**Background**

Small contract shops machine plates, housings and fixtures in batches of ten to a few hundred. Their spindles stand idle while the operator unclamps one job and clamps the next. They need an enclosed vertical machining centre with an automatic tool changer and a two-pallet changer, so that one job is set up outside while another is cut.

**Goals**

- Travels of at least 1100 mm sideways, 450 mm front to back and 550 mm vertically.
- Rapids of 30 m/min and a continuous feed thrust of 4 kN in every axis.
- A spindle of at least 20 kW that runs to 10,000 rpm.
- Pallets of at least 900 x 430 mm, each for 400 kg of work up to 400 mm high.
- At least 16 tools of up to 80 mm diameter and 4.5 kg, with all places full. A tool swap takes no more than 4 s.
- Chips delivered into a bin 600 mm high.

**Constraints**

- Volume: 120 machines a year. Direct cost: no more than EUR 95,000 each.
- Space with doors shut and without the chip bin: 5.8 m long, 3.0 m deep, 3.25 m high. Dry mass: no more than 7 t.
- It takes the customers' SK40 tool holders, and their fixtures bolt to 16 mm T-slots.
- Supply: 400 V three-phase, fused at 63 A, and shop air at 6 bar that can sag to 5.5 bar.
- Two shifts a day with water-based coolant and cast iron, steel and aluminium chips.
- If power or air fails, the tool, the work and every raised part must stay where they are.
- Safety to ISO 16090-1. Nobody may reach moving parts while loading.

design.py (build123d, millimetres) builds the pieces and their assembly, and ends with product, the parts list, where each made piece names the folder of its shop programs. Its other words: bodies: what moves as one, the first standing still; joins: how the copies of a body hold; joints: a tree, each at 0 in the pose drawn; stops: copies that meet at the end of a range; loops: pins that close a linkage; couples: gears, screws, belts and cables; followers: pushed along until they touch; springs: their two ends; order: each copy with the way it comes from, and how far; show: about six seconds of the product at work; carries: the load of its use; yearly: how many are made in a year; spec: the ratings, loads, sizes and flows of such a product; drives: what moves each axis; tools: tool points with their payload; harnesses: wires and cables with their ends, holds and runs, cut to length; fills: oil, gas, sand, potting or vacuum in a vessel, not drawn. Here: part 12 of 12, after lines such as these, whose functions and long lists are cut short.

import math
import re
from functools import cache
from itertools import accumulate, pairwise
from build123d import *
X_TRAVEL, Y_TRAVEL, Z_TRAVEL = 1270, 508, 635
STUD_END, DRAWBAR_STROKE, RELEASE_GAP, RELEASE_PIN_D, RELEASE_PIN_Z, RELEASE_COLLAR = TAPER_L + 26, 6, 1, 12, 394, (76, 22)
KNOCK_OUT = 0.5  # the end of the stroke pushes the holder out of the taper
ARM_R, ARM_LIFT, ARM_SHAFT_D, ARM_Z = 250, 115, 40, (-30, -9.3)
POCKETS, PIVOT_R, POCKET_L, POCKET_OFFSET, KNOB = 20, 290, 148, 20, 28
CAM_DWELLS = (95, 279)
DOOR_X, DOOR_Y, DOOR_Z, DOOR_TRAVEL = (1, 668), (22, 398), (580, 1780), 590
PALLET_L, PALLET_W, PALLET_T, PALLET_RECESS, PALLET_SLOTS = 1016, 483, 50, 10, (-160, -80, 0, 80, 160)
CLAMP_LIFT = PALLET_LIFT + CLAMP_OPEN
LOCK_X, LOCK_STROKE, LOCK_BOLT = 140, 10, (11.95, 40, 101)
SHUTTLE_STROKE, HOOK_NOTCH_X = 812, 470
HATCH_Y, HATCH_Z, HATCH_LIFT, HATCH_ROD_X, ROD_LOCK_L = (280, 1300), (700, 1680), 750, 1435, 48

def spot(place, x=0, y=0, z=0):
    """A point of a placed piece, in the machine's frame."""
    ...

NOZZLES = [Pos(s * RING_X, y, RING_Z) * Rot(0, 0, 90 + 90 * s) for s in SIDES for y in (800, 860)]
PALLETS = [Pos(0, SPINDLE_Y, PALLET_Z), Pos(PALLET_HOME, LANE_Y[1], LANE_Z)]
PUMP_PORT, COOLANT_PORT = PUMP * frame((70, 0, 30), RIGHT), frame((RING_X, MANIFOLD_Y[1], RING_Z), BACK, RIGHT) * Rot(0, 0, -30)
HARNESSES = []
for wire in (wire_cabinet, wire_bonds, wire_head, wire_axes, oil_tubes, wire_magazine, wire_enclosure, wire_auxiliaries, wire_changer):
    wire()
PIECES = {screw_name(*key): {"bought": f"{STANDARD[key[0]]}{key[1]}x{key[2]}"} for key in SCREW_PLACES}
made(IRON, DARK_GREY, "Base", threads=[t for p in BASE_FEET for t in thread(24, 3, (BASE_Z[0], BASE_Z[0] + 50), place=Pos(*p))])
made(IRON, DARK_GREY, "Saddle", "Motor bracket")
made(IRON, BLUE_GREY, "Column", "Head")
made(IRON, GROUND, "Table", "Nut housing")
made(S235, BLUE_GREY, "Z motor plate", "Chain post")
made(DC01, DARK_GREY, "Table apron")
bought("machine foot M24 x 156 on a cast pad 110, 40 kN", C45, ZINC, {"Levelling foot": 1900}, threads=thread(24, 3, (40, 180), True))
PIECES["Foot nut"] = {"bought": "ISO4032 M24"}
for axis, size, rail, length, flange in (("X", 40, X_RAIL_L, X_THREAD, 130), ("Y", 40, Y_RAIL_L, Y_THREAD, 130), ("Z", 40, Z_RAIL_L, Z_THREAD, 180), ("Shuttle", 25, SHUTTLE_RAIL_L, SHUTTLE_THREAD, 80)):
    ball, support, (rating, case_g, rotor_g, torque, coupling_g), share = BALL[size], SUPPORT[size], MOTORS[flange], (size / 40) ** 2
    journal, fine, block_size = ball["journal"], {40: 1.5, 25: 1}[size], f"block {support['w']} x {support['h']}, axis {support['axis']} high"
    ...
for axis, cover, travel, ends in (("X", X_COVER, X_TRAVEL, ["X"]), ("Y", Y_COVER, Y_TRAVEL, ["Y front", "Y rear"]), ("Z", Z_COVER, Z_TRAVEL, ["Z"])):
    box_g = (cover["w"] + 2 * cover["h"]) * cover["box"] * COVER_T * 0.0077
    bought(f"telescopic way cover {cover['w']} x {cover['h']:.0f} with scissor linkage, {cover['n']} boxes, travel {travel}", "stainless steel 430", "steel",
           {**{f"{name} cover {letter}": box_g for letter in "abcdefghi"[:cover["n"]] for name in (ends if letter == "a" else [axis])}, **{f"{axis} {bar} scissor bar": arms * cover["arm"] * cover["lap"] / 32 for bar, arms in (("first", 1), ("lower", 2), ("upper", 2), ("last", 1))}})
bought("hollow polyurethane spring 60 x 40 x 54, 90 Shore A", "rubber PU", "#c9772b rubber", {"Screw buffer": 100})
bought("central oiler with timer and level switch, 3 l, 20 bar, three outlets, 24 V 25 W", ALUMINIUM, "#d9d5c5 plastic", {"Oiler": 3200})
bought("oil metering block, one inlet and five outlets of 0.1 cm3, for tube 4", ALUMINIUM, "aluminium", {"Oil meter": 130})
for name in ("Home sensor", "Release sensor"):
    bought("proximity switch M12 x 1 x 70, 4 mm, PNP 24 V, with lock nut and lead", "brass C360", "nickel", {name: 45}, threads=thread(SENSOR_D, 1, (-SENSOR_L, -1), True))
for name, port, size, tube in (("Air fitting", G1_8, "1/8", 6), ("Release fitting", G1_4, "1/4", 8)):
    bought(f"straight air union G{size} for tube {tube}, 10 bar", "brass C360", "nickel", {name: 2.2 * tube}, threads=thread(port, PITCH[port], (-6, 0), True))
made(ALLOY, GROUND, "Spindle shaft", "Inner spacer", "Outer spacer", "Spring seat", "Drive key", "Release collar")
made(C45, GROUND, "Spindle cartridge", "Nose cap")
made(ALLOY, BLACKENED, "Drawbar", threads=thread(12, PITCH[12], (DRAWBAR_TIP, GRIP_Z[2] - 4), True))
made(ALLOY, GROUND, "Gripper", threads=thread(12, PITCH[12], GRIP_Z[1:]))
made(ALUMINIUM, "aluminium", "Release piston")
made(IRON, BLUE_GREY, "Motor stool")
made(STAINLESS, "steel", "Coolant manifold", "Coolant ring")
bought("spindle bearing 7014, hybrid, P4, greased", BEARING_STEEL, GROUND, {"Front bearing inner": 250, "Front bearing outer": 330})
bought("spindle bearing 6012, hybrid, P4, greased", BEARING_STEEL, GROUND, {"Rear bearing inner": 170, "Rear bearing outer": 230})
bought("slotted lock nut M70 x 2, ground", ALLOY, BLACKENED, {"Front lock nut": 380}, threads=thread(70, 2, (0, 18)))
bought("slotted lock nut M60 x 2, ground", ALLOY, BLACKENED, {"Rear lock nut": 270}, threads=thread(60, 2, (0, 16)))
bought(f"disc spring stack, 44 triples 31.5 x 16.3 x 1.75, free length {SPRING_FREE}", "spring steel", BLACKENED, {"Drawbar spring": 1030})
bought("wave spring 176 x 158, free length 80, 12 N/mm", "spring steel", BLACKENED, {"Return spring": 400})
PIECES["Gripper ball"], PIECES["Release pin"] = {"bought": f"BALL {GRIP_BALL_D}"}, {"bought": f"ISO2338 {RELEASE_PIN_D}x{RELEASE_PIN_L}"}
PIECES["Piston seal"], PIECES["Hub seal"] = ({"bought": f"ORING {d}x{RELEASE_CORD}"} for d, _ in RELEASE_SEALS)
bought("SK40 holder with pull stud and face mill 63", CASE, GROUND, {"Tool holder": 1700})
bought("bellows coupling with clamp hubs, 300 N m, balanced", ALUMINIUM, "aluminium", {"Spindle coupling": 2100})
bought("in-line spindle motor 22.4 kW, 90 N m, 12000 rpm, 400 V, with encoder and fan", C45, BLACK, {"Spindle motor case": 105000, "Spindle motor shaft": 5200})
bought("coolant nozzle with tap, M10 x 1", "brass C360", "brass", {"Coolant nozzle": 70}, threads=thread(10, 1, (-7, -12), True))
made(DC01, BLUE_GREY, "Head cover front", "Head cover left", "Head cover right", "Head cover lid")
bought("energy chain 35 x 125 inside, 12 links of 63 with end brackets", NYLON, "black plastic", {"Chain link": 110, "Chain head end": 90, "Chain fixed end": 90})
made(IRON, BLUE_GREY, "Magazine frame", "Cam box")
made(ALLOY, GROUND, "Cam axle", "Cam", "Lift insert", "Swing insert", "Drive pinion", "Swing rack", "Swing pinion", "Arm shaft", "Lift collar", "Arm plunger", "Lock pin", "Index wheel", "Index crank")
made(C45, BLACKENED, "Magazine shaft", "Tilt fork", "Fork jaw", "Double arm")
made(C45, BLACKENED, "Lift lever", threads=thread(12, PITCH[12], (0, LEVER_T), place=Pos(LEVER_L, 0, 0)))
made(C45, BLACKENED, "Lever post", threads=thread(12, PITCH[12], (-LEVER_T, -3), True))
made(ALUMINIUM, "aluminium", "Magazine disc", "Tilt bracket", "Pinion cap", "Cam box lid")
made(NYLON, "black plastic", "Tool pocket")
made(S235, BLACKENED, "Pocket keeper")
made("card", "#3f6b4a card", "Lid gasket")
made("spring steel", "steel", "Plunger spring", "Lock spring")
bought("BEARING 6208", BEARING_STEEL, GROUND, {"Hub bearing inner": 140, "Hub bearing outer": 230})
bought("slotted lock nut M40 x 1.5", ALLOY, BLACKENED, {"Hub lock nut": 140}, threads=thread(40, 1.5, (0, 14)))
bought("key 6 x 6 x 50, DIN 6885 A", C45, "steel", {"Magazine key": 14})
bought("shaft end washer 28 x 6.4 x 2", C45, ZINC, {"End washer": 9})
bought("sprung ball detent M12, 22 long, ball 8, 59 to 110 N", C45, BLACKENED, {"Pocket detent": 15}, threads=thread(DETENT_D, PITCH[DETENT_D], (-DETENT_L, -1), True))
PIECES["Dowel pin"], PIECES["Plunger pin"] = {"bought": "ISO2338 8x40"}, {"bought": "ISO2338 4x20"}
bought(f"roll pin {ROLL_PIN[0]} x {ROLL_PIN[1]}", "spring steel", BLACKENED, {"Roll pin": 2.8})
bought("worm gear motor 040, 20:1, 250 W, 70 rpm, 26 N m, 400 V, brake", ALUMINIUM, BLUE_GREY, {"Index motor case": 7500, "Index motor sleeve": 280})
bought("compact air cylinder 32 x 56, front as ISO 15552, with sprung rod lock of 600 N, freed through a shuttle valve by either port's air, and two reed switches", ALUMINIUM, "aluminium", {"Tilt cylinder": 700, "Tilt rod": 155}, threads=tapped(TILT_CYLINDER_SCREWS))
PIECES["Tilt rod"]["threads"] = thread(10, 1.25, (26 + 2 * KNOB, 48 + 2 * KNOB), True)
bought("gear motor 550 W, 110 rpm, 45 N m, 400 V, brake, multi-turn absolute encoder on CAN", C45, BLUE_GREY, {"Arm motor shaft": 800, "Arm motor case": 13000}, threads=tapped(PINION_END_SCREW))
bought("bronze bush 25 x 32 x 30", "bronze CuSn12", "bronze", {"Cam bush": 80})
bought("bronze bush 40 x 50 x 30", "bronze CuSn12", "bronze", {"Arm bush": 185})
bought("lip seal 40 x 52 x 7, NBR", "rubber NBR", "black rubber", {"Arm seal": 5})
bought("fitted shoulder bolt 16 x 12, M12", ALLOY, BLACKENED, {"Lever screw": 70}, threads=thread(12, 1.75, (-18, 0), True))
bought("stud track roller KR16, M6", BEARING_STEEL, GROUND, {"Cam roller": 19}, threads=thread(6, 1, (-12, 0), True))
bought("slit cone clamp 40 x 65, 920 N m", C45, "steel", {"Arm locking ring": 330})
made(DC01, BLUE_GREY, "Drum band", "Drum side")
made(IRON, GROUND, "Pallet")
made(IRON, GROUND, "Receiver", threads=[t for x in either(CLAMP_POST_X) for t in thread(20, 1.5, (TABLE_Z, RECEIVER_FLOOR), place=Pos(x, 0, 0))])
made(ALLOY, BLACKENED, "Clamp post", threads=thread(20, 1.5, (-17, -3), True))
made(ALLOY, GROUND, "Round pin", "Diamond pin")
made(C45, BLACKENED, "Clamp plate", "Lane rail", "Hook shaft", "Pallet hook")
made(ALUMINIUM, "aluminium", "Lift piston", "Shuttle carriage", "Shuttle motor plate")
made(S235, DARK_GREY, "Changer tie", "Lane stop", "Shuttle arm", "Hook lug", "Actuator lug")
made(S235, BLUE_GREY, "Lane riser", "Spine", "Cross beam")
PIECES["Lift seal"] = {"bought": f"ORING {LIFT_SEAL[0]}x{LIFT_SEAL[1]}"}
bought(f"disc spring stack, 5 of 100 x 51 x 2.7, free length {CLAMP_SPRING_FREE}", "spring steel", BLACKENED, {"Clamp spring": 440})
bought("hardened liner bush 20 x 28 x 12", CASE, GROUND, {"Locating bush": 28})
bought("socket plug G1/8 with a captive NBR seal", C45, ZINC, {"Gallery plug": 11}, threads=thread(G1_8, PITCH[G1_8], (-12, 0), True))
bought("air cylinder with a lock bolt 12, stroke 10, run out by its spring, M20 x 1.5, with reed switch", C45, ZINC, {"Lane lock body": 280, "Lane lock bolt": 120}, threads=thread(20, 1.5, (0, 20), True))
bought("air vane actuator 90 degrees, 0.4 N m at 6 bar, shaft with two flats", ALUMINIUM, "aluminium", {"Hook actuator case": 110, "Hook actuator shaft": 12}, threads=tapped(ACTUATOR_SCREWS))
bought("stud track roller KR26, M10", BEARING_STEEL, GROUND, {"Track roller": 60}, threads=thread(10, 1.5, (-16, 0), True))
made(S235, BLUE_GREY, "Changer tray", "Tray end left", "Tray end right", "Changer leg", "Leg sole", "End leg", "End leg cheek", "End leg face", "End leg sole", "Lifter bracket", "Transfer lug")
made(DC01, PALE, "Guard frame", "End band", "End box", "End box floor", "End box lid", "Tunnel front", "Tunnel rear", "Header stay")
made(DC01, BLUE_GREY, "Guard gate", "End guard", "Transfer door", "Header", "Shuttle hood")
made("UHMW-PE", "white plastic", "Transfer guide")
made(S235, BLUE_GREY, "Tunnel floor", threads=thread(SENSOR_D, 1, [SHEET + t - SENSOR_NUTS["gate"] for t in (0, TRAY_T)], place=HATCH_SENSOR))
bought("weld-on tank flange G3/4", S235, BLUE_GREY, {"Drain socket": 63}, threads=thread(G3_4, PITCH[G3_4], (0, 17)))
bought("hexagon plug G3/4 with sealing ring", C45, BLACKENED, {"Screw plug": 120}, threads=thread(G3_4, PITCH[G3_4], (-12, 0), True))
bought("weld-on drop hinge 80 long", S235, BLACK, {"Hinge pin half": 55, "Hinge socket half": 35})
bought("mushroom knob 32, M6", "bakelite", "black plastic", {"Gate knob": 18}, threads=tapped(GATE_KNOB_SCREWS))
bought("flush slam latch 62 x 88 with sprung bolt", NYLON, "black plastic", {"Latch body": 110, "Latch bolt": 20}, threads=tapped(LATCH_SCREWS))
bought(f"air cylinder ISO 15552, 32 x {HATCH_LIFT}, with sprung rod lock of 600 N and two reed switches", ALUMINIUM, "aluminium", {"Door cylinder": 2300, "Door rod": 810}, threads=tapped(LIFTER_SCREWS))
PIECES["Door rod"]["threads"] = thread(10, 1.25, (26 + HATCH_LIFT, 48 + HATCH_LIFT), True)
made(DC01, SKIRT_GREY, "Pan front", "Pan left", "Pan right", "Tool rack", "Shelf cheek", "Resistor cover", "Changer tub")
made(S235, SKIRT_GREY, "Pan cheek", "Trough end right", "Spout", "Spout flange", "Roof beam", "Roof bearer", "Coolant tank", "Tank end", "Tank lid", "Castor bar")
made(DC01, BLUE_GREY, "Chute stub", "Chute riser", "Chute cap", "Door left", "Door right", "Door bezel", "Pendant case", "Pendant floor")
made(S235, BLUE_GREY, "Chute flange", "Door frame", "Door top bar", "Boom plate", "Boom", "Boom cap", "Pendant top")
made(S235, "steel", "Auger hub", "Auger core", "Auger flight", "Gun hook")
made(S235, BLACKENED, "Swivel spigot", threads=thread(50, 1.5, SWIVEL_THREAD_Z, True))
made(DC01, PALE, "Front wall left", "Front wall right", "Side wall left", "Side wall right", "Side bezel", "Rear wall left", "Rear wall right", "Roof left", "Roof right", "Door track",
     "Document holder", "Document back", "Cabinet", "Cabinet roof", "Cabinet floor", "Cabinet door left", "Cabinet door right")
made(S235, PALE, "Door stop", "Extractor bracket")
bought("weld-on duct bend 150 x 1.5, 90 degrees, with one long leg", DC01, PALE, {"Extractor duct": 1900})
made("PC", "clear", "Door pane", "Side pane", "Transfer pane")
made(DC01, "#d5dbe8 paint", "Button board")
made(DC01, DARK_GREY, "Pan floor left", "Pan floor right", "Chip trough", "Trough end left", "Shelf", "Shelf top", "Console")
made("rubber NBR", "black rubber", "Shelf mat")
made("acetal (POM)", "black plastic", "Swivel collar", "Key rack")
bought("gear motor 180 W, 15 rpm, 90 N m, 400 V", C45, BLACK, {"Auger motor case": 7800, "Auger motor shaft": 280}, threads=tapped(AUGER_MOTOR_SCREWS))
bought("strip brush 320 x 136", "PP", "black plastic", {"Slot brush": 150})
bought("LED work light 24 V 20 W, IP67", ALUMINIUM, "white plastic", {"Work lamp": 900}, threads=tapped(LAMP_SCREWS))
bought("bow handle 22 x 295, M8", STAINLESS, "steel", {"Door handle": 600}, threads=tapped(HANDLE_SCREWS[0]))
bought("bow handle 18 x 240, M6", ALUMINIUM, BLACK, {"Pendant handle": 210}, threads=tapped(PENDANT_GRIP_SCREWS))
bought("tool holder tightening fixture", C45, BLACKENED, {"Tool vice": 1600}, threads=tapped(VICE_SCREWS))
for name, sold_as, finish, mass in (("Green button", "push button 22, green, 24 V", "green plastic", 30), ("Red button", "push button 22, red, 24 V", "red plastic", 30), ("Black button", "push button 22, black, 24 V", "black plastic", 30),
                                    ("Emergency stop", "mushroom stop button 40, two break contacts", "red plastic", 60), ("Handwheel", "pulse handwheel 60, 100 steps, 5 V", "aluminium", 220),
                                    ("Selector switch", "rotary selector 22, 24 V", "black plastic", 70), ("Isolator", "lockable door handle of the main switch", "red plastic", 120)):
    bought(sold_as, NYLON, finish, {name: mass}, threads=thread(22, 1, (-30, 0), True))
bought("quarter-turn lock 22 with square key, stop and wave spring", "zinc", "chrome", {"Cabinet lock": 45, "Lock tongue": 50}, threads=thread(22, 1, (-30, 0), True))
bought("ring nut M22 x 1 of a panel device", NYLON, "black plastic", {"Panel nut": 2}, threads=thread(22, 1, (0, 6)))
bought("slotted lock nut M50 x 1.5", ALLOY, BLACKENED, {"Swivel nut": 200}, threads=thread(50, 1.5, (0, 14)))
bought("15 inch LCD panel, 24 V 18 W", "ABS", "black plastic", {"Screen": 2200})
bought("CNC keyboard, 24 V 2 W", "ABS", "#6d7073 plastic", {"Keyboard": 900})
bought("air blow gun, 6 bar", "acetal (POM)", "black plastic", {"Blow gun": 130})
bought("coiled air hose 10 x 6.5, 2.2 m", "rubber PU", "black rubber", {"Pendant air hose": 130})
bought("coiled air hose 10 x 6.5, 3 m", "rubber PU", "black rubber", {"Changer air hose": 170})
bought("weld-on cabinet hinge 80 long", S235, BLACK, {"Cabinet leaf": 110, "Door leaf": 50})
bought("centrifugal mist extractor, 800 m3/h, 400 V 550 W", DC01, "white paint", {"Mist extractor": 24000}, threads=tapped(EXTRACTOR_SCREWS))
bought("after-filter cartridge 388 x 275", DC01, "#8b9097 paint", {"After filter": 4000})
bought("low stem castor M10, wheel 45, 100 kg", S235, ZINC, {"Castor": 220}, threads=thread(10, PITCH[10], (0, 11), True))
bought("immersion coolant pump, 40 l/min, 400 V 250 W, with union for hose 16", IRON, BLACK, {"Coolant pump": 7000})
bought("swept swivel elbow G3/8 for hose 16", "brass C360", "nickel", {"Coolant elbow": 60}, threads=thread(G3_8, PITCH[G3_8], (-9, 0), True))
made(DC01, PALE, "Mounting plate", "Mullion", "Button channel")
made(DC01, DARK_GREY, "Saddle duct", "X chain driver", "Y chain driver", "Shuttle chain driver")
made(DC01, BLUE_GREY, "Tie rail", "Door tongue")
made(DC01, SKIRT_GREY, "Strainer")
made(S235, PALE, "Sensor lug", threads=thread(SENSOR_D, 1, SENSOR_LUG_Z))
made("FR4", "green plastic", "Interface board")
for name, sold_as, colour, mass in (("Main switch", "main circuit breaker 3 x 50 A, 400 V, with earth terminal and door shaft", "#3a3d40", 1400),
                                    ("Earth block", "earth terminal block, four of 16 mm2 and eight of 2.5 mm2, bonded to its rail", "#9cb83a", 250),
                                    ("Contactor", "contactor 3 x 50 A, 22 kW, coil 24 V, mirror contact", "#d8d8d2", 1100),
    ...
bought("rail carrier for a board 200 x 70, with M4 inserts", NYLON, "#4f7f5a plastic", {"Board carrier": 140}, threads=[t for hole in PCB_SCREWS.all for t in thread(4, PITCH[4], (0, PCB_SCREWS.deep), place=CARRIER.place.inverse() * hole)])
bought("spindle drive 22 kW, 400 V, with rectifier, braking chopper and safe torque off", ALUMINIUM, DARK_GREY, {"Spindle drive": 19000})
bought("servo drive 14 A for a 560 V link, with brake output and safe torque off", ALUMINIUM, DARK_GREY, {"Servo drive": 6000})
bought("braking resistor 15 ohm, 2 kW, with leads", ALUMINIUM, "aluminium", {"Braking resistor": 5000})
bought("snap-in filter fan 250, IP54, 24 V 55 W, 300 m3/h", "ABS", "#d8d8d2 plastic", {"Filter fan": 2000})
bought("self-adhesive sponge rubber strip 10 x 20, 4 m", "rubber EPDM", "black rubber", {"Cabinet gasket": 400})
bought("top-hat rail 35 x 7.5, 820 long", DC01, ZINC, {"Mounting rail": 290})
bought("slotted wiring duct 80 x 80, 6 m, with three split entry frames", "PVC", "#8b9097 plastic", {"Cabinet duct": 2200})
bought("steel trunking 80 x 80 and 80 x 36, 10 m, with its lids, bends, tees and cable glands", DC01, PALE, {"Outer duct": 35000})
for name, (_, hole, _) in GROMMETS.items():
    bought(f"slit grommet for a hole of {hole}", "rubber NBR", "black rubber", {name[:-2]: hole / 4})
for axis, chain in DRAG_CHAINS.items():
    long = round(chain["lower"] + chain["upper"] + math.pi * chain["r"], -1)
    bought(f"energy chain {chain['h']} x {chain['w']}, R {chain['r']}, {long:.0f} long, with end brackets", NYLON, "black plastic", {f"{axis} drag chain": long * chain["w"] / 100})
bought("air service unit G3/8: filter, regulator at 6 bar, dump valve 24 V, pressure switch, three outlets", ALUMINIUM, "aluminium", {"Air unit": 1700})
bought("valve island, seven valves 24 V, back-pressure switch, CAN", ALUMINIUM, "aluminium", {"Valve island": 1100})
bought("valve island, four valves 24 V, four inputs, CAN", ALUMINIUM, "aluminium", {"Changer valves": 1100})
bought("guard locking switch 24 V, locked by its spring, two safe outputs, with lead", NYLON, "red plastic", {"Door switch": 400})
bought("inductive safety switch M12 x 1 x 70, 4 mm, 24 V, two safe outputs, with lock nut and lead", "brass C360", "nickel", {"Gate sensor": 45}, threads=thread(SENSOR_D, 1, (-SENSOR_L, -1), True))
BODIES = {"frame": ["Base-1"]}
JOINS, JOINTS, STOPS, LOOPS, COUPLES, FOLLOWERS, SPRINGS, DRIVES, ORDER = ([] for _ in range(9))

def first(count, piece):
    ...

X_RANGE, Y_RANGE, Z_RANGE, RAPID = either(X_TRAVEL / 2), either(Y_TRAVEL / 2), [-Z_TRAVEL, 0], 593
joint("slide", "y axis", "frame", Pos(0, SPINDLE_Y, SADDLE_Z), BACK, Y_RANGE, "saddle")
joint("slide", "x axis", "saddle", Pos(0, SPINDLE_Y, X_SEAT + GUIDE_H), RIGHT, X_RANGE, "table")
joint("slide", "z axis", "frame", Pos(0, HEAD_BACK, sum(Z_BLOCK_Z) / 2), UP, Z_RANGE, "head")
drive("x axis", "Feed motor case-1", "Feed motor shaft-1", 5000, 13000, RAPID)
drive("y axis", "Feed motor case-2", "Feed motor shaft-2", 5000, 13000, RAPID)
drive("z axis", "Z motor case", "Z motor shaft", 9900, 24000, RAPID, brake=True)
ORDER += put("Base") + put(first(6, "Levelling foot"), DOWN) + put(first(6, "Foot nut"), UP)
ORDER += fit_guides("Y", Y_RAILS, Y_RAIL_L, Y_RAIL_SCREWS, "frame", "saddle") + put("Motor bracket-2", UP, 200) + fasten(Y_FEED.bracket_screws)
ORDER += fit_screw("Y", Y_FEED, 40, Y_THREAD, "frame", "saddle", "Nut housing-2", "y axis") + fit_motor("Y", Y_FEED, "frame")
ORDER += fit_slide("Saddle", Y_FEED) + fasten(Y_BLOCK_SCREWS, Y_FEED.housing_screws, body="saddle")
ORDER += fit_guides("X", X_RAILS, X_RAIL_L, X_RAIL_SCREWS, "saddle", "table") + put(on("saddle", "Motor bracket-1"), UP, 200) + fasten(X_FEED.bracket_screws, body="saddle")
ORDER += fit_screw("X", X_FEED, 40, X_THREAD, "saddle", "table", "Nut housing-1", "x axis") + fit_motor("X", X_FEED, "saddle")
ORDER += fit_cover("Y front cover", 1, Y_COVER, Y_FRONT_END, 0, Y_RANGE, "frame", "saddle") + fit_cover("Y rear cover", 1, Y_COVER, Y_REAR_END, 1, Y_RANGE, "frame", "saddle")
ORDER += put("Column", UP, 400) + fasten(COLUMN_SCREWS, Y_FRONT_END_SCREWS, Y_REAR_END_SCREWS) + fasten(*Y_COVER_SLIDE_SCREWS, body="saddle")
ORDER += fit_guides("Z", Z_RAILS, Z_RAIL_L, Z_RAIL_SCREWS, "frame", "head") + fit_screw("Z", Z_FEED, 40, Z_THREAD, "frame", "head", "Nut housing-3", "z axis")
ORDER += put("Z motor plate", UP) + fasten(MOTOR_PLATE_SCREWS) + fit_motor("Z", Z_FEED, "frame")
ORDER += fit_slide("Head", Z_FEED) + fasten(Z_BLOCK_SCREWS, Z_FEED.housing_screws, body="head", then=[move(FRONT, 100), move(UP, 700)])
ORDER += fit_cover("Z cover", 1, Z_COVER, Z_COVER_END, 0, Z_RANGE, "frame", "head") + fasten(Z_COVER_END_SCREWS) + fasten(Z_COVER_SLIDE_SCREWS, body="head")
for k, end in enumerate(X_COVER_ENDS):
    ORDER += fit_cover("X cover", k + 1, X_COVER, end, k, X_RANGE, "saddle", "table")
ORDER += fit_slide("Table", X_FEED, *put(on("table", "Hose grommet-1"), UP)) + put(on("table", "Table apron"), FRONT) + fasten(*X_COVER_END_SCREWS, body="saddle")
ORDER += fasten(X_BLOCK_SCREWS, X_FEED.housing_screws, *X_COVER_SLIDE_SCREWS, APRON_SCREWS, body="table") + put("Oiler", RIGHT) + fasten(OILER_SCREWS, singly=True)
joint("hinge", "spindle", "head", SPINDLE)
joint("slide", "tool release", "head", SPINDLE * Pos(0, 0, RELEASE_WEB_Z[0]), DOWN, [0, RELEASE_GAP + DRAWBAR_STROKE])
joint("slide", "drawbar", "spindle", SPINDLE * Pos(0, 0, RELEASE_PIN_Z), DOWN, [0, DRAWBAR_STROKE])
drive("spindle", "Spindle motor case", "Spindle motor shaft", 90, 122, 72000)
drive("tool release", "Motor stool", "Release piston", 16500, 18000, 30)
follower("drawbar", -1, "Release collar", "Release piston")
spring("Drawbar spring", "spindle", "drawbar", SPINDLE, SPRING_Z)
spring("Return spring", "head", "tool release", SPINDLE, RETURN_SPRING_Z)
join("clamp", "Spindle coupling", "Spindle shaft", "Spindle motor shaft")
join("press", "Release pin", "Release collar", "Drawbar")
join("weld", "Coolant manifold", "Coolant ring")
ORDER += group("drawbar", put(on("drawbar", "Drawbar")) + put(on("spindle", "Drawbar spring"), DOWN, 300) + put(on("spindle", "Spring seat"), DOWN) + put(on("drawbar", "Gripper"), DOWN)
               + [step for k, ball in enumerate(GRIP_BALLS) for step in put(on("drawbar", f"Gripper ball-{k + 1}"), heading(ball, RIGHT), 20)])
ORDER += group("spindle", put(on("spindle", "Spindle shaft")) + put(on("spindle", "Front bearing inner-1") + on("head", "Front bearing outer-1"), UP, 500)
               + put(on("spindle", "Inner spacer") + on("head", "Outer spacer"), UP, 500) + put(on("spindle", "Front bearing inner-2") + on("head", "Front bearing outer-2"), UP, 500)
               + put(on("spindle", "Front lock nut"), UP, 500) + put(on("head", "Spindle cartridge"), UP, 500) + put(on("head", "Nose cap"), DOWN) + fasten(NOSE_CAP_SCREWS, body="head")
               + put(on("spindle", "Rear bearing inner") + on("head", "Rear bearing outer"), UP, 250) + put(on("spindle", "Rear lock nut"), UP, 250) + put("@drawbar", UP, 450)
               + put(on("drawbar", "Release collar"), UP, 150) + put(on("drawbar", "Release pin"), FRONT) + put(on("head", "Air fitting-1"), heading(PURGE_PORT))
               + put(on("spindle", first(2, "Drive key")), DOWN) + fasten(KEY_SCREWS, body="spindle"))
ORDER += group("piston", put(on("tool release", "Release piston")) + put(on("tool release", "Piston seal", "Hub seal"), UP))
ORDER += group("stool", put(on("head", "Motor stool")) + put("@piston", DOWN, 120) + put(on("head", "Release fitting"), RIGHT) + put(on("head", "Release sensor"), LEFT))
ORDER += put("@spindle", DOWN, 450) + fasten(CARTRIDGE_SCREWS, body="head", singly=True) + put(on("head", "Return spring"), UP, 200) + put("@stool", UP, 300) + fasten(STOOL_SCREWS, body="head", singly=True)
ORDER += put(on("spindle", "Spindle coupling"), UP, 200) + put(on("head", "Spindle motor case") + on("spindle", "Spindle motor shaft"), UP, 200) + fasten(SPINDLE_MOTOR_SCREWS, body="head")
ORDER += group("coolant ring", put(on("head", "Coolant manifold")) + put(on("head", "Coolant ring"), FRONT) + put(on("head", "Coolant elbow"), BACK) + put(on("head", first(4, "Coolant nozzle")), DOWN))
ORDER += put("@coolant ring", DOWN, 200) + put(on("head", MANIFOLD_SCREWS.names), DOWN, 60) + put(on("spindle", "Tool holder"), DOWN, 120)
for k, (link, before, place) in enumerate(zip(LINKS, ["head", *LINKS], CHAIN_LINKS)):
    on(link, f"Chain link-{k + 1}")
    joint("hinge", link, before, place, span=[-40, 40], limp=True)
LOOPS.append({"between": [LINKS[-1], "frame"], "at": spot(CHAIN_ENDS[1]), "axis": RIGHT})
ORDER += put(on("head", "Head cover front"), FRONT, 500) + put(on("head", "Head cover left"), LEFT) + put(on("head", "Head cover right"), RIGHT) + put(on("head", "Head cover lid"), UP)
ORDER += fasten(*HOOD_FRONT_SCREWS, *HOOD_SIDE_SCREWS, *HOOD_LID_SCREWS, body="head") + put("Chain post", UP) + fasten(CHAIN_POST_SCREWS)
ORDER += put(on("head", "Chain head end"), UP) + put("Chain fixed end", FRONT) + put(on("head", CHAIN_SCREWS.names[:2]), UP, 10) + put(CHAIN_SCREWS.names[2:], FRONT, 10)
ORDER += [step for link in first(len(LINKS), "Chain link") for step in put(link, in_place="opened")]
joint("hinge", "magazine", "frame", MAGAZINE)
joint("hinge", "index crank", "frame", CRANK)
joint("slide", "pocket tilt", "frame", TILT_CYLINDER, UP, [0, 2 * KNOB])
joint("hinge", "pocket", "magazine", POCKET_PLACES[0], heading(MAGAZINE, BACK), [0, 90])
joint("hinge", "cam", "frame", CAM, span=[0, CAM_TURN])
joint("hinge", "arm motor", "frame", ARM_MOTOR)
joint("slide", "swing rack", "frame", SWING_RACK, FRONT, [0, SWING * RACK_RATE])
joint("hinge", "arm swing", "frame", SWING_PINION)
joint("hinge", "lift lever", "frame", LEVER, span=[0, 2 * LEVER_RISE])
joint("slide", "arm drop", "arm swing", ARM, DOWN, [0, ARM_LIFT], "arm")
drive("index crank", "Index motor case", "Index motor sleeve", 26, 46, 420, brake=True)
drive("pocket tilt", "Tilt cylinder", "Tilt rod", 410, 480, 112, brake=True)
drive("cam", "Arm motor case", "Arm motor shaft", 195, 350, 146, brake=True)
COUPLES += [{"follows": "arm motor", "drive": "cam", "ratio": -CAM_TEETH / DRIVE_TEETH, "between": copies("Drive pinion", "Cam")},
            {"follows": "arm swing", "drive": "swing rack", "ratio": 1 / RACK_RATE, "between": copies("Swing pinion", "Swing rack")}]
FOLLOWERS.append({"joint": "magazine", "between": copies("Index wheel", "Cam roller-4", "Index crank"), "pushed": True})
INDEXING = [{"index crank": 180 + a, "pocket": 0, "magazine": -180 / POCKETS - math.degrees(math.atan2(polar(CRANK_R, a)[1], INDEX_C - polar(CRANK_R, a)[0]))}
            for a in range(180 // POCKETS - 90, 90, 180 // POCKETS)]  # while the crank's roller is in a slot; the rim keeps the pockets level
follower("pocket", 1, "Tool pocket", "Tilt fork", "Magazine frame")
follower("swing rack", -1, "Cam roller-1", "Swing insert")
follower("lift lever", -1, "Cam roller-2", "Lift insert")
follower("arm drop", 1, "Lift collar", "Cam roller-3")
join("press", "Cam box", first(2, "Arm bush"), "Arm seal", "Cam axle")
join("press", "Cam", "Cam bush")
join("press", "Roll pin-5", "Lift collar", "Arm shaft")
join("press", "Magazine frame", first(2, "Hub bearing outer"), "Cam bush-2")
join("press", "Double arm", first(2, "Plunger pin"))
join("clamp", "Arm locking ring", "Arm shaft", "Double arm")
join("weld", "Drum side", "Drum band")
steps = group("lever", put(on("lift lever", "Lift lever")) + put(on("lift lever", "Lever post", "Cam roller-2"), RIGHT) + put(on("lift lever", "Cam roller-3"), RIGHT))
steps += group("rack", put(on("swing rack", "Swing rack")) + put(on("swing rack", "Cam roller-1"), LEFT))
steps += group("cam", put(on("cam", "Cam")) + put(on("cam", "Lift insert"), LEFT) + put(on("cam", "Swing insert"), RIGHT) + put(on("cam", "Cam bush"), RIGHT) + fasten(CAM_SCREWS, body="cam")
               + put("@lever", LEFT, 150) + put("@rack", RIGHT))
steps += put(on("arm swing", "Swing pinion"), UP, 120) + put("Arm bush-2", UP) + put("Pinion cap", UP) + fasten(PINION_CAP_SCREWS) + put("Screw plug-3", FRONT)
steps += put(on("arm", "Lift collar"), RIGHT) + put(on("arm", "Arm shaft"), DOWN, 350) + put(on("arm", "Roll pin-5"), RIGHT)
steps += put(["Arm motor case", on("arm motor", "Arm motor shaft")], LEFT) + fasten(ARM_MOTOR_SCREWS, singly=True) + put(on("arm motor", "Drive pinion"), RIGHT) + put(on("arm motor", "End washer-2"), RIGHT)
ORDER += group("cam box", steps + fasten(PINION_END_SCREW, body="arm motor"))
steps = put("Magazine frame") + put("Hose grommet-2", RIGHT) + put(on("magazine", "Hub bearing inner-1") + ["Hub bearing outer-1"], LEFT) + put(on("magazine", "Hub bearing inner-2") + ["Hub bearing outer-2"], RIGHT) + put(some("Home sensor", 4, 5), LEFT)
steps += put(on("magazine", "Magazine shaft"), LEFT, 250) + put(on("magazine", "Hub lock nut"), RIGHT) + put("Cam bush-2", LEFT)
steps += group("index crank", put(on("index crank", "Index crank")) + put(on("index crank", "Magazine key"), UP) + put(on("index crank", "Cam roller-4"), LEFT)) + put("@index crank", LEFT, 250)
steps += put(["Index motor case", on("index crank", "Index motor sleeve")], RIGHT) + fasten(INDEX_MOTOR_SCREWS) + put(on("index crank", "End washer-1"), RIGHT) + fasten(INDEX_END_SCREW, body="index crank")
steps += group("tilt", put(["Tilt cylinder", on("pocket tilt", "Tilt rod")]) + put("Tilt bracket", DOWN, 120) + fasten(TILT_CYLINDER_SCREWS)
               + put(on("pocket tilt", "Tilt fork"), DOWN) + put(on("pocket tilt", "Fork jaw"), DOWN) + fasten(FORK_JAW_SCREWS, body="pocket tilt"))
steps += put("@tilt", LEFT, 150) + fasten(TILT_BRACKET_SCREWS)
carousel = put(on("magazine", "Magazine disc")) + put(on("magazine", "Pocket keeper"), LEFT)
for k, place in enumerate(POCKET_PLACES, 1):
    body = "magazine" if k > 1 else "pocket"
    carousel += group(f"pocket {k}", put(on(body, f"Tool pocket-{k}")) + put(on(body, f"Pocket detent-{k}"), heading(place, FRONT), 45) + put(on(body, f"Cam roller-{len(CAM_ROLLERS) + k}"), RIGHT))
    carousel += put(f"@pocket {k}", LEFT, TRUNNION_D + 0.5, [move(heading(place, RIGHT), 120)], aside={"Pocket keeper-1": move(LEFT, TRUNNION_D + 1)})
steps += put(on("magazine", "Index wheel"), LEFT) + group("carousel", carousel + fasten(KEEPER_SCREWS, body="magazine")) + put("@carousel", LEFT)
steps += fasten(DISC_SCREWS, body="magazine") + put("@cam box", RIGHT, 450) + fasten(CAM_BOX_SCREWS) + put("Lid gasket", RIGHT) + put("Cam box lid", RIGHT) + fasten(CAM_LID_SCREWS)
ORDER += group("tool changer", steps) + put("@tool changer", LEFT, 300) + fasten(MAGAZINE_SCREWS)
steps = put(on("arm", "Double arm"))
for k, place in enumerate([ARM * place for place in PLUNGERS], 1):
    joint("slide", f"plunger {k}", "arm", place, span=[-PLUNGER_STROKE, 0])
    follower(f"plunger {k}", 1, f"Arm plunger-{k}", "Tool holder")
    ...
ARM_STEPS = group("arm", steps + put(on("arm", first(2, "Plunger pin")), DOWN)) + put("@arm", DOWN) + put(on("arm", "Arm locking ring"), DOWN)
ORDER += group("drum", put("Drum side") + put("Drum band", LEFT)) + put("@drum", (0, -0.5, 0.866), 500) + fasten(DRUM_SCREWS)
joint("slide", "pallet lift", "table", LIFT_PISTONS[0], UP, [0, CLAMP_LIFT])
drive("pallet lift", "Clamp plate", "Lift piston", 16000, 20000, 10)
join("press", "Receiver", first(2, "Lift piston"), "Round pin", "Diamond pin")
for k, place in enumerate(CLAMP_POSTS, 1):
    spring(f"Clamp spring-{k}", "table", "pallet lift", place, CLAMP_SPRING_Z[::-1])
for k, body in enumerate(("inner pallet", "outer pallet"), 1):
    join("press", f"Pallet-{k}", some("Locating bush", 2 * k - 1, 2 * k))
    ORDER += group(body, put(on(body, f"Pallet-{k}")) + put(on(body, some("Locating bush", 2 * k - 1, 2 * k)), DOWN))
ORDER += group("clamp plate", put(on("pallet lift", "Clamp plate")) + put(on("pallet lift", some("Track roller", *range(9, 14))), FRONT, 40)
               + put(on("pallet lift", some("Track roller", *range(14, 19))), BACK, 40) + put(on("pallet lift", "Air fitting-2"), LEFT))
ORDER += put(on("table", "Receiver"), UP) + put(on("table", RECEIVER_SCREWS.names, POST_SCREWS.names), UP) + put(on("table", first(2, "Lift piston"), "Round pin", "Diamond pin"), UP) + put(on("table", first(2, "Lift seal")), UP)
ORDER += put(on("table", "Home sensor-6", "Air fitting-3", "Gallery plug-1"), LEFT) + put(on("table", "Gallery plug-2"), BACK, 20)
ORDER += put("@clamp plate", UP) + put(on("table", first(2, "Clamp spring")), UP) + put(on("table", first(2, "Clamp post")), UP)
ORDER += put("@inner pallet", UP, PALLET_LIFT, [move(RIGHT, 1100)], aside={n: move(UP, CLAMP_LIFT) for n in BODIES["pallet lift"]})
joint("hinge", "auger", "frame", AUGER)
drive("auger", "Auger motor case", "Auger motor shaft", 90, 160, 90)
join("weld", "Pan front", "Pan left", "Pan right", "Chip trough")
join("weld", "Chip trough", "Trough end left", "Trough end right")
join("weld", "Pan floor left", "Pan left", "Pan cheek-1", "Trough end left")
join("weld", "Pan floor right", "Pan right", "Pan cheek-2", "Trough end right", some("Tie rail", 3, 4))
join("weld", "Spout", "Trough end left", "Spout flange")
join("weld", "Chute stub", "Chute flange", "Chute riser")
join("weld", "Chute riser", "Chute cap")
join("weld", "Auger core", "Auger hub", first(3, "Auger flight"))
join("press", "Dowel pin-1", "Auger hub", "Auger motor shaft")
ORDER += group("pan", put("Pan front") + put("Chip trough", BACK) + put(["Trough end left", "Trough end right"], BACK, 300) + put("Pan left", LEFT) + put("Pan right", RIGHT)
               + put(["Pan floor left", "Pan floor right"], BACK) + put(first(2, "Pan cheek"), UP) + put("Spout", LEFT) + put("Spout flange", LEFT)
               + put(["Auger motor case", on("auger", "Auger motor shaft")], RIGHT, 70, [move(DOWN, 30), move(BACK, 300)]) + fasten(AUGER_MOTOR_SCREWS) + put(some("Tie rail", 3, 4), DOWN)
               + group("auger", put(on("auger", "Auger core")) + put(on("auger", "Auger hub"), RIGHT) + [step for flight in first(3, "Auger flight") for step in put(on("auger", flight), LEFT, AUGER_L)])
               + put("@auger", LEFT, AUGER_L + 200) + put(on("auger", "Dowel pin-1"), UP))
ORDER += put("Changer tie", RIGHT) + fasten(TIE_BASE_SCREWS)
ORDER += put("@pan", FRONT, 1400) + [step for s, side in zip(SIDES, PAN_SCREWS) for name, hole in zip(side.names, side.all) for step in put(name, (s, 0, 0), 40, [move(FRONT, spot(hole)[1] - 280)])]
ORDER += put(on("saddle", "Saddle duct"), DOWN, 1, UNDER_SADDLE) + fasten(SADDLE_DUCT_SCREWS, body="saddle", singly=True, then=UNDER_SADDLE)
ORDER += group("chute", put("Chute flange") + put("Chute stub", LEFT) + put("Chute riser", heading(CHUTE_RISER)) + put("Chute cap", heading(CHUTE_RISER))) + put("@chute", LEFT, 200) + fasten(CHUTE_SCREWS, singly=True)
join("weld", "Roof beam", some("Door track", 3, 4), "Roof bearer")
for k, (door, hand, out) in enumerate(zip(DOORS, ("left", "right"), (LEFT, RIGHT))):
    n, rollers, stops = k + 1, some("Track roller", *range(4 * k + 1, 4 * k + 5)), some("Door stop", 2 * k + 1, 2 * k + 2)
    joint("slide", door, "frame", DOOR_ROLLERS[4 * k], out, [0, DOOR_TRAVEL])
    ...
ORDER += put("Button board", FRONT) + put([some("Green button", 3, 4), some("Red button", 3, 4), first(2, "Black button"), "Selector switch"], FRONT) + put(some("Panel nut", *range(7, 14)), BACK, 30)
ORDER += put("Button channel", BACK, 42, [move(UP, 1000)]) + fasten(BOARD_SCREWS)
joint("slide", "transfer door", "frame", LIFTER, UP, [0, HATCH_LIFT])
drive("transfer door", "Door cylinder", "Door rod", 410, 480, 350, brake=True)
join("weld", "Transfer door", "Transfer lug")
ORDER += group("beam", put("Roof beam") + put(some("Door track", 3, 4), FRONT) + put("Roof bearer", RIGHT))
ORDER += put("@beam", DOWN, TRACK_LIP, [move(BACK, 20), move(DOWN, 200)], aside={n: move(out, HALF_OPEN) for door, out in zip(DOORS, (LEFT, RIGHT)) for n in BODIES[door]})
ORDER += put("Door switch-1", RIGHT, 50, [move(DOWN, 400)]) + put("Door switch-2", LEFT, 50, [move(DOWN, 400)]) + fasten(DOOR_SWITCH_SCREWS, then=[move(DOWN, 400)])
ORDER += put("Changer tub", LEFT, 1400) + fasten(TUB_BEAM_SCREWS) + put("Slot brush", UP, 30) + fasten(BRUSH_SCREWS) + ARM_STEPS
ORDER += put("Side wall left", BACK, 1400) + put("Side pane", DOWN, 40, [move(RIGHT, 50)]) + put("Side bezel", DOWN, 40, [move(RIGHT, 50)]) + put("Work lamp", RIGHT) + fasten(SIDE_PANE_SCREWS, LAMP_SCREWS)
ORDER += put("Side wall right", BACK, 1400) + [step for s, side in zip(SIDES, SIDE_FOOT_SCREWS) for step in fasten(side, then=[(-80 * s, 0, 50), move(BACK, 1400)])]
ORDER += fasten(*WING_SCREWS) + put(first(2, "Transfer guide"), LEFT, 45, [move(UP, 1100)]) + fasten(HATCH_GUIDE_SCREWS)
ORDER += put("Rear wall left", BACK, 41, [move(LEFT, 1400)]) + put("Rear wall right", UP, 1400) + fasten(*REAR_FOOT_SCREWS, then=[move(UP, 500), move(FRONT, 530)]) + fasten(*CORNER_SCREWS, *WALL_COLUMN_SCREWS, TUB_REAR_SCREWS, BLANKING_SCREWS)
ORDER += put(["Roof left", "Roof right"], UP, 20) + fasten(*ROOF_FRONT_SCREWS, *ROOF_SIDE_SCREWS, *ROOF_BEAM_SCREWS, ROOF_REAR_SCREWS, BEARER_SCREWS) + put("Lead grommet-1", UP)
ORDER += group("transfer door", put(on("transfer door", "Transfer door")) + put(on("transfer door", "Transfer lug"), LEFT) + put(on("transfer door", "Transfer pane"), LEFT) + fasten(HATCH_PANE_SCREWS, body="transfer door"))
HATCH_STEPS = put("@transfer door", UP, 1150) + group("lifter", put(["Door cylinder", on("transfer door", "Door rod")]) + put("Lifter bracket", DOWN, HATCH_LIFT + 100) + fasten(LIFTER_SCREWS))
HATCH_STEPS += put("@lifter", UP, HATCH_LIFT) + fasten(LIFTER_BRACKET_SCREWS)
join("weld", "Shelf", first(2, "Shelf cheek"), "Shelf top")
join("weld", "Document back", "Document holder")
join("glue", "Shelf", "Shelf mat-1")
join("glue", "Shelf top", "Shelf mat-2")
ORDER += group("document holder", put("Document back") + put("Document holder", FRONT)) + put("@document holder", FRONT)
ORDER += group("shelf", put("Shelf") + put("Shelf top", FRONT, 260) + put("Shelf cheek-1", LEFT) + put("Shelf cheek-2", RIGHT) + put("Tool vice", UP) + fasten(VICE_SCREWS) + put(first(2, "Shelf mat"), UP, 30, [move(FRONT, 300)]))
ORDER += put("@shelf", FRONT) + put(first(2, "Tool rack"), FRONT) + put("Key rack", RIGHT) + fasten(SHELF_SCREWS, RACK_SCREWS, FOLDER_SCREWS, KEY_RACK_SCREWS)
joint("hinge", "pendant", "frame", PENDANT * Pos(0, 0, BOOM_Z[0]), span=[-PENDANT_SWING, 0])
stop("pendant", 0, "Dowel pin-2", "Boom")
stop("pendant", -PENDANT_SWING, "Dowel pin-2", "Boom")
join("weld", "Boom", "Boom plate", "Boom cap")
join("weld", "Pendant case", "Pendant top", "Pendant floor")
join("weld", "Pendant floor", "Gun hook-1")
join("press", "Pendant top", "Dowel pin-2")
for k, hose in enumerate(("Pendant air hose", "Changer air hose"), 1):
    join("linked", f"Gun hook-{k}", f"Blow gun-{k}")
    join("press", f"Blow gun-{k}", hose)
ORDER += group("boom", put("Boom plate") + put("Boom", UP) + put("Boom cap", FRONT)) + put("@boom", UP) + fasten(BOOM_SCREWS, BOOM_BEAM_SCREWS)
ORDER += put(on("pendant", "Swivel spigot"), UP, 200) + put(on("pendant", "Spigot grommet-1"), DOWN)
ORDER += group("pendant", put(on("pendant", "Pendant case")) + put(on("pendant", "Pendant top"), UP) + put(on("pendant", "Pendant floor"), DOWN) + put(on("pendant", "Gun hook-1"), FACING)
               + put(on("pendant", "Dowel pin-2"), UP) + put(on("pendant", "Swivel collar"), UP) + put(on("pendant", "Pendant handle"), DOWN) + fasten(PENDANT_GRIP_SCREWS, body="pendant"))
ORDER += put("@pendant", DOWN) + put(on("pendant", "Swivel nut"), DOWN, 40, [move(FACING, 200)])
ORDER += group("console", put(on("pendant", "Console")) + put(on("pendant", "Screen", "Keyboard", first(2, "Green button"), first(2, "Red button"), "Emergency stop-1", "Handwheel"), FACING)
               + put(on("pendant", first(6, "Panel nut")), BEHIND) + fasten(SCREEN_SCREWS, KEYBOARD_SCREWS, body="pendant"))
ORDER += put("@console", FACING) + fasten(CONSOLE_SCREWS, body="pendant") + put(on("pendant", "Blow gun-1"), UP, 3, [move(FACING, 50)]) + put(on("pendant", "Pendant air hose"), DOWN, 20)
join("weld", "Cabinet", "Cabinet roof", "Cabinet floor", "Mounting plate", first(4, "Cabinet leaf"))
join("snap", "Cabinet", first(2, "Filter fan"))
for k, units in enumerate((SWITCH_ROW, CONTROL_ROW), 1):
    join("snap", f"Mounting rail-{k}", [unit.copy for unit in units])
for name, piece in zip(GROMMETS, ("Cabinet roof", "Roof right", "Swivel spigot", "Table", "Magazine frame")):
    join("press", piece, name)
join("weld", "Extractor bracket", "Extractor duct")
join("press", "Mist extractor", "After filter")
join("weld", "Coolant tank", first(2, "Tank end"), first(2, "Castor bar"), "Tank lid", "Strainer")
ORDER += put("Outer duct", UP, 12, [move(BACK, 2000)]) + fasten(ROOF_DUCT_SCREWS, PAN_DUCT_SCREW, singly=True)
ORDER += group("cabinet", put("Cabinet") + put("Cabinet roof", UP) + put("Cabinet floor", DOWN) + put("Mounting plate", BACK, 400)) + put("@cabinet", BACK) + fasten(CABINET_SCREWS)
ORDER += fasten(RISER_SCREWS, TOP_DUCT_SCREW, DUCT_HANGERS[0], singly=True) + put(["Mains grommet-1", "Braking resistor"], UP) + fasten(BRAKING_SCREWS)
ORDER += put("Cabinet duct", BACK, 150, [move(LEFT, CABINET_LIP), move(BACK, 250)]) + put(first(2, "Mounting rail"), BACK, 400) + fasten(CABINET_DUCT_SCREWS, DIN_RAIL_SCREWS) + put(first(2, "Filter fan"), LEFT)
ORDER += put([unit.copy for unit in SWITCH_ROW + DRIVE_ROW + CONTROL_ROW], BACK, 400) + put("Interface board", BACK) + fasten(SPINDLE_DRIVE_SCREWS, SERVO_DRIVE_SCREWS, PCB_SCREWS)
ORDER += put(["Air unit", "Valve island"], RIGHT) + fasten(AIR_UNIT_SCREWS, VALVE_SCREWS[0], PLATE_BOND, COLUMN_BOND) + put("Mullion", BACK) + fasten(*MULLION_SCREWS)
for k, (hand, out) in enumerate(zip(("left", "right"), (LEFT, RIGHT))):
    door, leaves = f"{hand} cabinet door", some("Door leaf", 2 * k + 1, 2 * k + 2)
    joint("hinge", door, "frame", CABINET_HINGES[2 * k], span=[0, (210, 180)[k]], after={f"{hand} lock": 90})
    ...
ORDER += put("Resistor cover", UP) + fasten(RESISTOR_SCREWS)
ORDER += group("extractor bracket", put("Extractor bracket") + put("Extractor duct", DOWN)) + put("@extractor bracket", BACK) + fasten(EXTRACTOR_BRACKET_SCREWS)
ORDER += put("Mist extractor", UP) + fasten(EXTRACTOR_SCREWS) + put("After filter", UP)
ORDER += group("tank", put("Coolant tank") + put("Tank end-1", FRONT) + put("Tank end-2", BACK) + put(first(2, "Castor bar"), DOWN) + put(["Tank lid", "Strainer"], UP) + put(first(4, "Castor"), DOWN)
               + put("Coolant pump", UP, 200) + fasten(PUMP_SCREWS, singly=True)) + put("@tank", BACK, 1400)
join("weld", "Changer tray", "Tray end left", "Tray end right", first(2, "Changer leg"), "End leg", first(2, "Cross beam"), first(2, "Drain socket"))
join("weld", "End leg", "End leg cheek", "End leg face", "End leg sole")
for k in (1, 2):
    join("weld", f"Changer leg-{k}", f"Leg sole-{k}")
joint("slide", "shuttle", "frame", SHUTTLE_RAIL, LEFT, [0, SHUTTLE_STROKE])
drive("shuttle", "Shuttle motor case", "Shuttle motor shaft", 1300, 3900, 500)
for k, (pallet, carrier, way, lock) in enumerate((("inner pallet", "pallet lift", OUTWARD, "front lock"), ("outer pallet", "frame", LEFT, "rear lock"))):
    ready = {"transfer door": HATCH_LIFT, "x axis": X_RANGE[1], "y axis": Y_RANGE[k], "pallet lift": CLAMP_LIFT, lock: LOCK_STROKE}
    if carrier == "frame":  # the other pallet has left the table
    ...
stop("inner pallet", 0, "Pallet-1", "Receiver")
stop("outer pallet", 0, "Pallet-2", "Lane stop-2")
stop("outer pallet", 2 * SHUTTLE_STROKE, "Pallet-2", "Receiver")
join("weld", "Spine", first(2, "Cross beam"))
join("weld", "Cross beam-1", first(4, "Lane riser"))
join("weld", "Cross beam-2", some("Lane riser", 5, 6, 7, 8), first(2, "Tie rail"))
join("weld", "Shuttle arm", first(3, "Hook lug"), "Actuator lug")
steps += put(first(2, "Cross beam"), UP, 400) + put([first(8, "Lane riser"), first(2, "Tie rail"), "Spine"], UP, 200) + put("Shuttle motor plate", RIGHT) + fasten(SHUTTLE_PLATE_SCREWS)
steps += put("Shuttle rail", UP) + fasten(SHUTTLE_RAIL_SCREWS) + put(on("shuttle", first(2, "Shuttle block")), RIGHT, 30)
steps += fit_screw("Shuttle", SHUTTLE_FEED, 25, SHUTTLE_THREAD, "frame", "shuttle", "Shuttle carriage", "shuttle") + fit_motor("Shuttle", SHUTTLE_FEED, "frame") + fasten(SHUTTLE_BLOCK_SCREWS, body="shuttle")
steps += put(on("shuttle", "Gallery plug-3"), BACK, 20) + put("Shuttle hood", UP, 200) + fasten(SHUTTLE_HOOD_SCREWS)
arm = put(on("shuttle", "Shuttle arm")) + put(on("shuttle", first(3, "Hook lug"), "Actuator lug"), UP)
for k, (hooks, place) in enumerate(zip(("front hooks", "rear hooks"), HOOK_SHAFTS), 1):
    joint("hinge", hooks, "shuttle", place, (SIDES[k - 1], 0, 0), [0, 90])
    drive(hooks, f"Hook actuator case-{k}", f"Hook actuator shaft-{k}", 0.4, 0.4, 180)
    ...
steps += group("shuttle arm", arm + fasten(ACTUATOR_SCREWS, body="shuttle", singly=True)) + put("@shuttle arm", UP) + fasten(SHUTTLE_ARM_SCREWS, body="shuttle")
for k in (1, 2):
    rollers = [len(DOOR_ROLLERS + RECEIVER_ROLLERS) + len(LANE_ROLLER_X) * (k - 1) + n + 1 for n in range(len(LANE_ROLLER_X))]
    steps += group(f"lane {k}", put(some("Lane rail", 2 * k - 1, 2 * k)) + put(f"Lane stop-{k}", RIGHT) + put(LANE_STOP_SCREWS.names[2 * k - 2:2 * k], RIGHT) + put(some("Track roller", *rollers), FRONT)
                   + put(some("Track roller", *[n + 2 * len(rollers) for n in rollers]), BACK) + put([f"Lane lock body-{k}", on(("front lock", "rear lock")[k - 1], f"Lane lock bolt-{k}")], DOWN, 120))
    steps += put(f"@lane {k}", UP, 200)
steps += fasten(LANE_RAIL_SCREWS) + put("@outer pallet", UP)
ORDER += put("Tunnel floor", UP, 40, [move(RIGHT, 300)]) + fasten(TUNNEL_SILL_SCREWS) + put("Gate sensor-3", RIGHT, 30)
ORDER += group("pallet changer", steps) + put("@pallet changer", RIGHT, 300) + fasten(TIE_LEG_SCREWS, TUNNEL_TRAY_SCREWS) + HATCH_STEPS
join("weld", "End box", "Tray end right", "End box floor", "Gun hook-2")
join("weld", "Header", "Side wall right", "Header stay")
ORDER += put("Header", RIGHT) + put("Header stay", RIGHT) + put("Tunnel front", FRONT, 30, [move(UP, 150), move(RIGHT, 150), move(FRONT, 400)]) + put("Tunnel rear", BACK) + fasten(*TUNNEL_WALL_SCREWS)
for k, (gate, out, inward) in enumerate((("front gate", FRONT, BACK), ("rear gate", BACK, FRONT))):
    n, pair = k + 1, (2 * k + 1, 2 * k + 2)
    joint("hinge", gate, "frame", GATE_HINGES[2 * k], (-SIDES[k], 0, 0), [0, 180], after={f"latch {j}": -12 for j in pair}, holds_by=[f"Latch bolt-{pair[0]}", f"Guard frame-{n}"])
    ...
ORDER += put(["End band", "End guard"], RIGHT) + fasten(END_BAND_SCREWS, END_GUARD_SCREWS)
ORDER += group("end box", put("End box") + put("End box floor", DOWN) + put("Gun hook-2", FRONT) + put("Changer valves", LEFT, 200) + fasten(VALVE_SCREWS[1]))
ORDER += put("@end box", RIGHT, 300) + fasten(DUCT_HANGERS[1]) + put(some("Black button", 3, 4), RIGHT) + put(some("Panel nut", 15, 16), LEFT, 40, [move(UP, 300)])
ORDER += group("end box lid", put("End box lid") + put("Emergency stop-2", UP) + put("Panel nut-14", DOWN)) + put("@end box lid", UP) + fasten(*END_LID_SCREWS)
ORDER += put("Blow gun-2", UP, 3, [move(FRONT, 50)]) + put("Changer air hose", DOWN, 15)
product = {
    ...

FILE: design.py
    "pieces": PIECES,
    "bodies": BODIES,
    "joins": JOINS,
    "joints": JOINTS,
    "stops": STOPS,
    "loops": LOOPS,
    "couples": COUPLES,
    "followers": FOLLOWERS,
    "springs": SPRINGS,
    "drives": DRIVES,
    # Supplies
    #   400 V three-phase, 45 A: shop > mains grommet > main switch 50 A > contactor > spindle drive, whose 560 V link feeds the four servo drives and the braking resistor
    #   400 V, 6 A: main switch > circuit breaker 10 A > power supply, and > second contactor > five starters
    #   Earth: main switch > earth block > drives, each starter, power supply, mounting plate, both cabinet doors and the column; each motor by its cable
    #   24 V, 16 A: power supply > distributor > controllers, coupler, interface board, drives' logic, screen, spindle fan and cabinet fan
    #   Air, 6 bar: shop > air unit > both valve islands and both blow guns. Oil, 20 bar: oiler > three meters. Coolant, 40 l/min: tank > pump > ring > pan > trough > strainer > tank
    # Loads, with their drive or input, and their harness
    #   Spindle motor 36 A, its encoder and fan: spindle drive and distributor; Spindle power, Head signals
    #   X, Y and shuttle motors, Z motor and brake: a servo drive each; Saddle and table, Y motor, Shuttle motor, Z motor
    #   Arm and index motors with their brakes: starters 1, 2, and the arm's encoder on the controller's CAN; Arm motor, Tool changer. Pump, extractor, auger: starters 3, 4, 5; the harnesses of their names
    #   Home X, Y, Z, tool release, pocket count, magazine home, pallet home: inputs 1 to 6 and 8 of the interface board; with their units' harnesses
    #   Tool release, nose purge, pallet lift, seat check, pocket tilt, transfer door and its rod lock: valve island. Lane locks, hooks, the locks' reeds, end buttons: changer valves. Both on the controller's CAN
    #   Lamp, oiler, cylinders' reeds, the board's buttons: terminal coupler. Console buttons and handwheel: keyboard > screen > controller; Pendant
    #   Two stop buttons, two door switches, the sensors of both gates and the transfer door: safety controller, which takes the drives' torque, drops both contactors and, on a stop, dumps the air
    "harnesses": [harness.entry() for harness in HARNESSES],
    "tools": [{"on": "Pallet-1", "at": spot(PALLETS[0], z=PALLET_T), "payload_kg": 450}],
    "carries": [{"on": [pallet], "newtons": 4400} for pallet in first(2, "Pallet")],
    "fills": [{"in": "Cam box-1", "of": "mineral oil", "litres": 6}, {"in": "Coolant tank-1", "of": "water", "litres": 170}],
    "order": ORDER,
    "show": [
        {"move": {"z axis": -545, "spindle": 720}, "seconds": 0.7},
        {"move": {"x axis": 450, "spindle": 2160, "auger": 180}, "seconds": 0.8, "steady": True},
        {"move": {"y axis": -200, "spindle": 2880, "auger": 360}, "seconds": 0.4, "steady": True},
        {"move": {"x axis": X_RANGE[1], "y axis": Y_RANGE[0], "z axis": 0, "transfer door": HATCH_LIFT}, "seconds": 0.8},
        {"move": {"pocket tilt": 2 * KNOB, "pallet lift": CLAMP_LIFT, "front lock": LOCK_STROKE, "shuttle": SHUTTLE_STROKE}, "seconds": 0.5},
        {"move": {"cam": CAM_DWELLS[0], "front hooks": 90}, "seconds": 0.4},
        {"move": {"tool release": RELEASE_GAP + DRAWBAR_STROKE - KNOCK_OUT, "shuttle": 0, "inner pallet": SHUTTLE_STROKE}, "seconds": 0.6},
        {"move": {"front hooks": 0, "tool release": 0}, "seconds": 0.2},
        {"move": {"shuttle": SHUTTLE_STROKE, "cam": 0}, "seconds": 0.4},
        {"move": {"front hooks": 90, "pocket tilt": 0}, "seconds": 0.3},
        {"move": {"shuttle": 0, "inner pallet": 2 * SHUTTLE_STROKE, **INDEXING[0]}, "seconds": 0.5},
        *[{"move": pose, "seconds": 0.03, "steady": True} for pose in INDEXING[1:]],
        {"move": {**INDEXING[-1], "index crank": 360, "left door": DOOR_TRAVEL, "right door": DOOR_TRAVEL}, "seconds": 0.5},
    ],
    # The mass is an estimate, dry: 5316 kg for the machine, and 990 kg for its pallet changer
    "spec": {"size": [5220, 2690, 2925], "grams": 6300000, "volts": 400, "watts": 22400,
             "work": [*[{"drive": axis, "by": "motor", "out": axis, "travel": travel, "newtons": 4000, "rated": rated}
                        for axis, travel, rated in (("x axis", X_TRAVEL, 5000), ("y axis", Y_TRAVEL, 5000), ("z axis", Z_TRAVEL, 9900))],
                      {"drive": "cam", "by": "motor", "out": "arm drop", "travel": ARM_LIFT, "newtons": 110, "rated": 195000}],
             "flows": [{"of": "water", "bar": 2, "in": spot(COOLANT_PORT, 27, 0, 28), "out": spot(nozzle, 24, 0, -82.3), "bore": 5} for nozzle in NOZZLES],
             "mates": [["Spindle shaft-1", "SK40 spindle"], ["Table-1", "T-slot 16"], ["Pallet-2", "T-slot 16"]]},
}
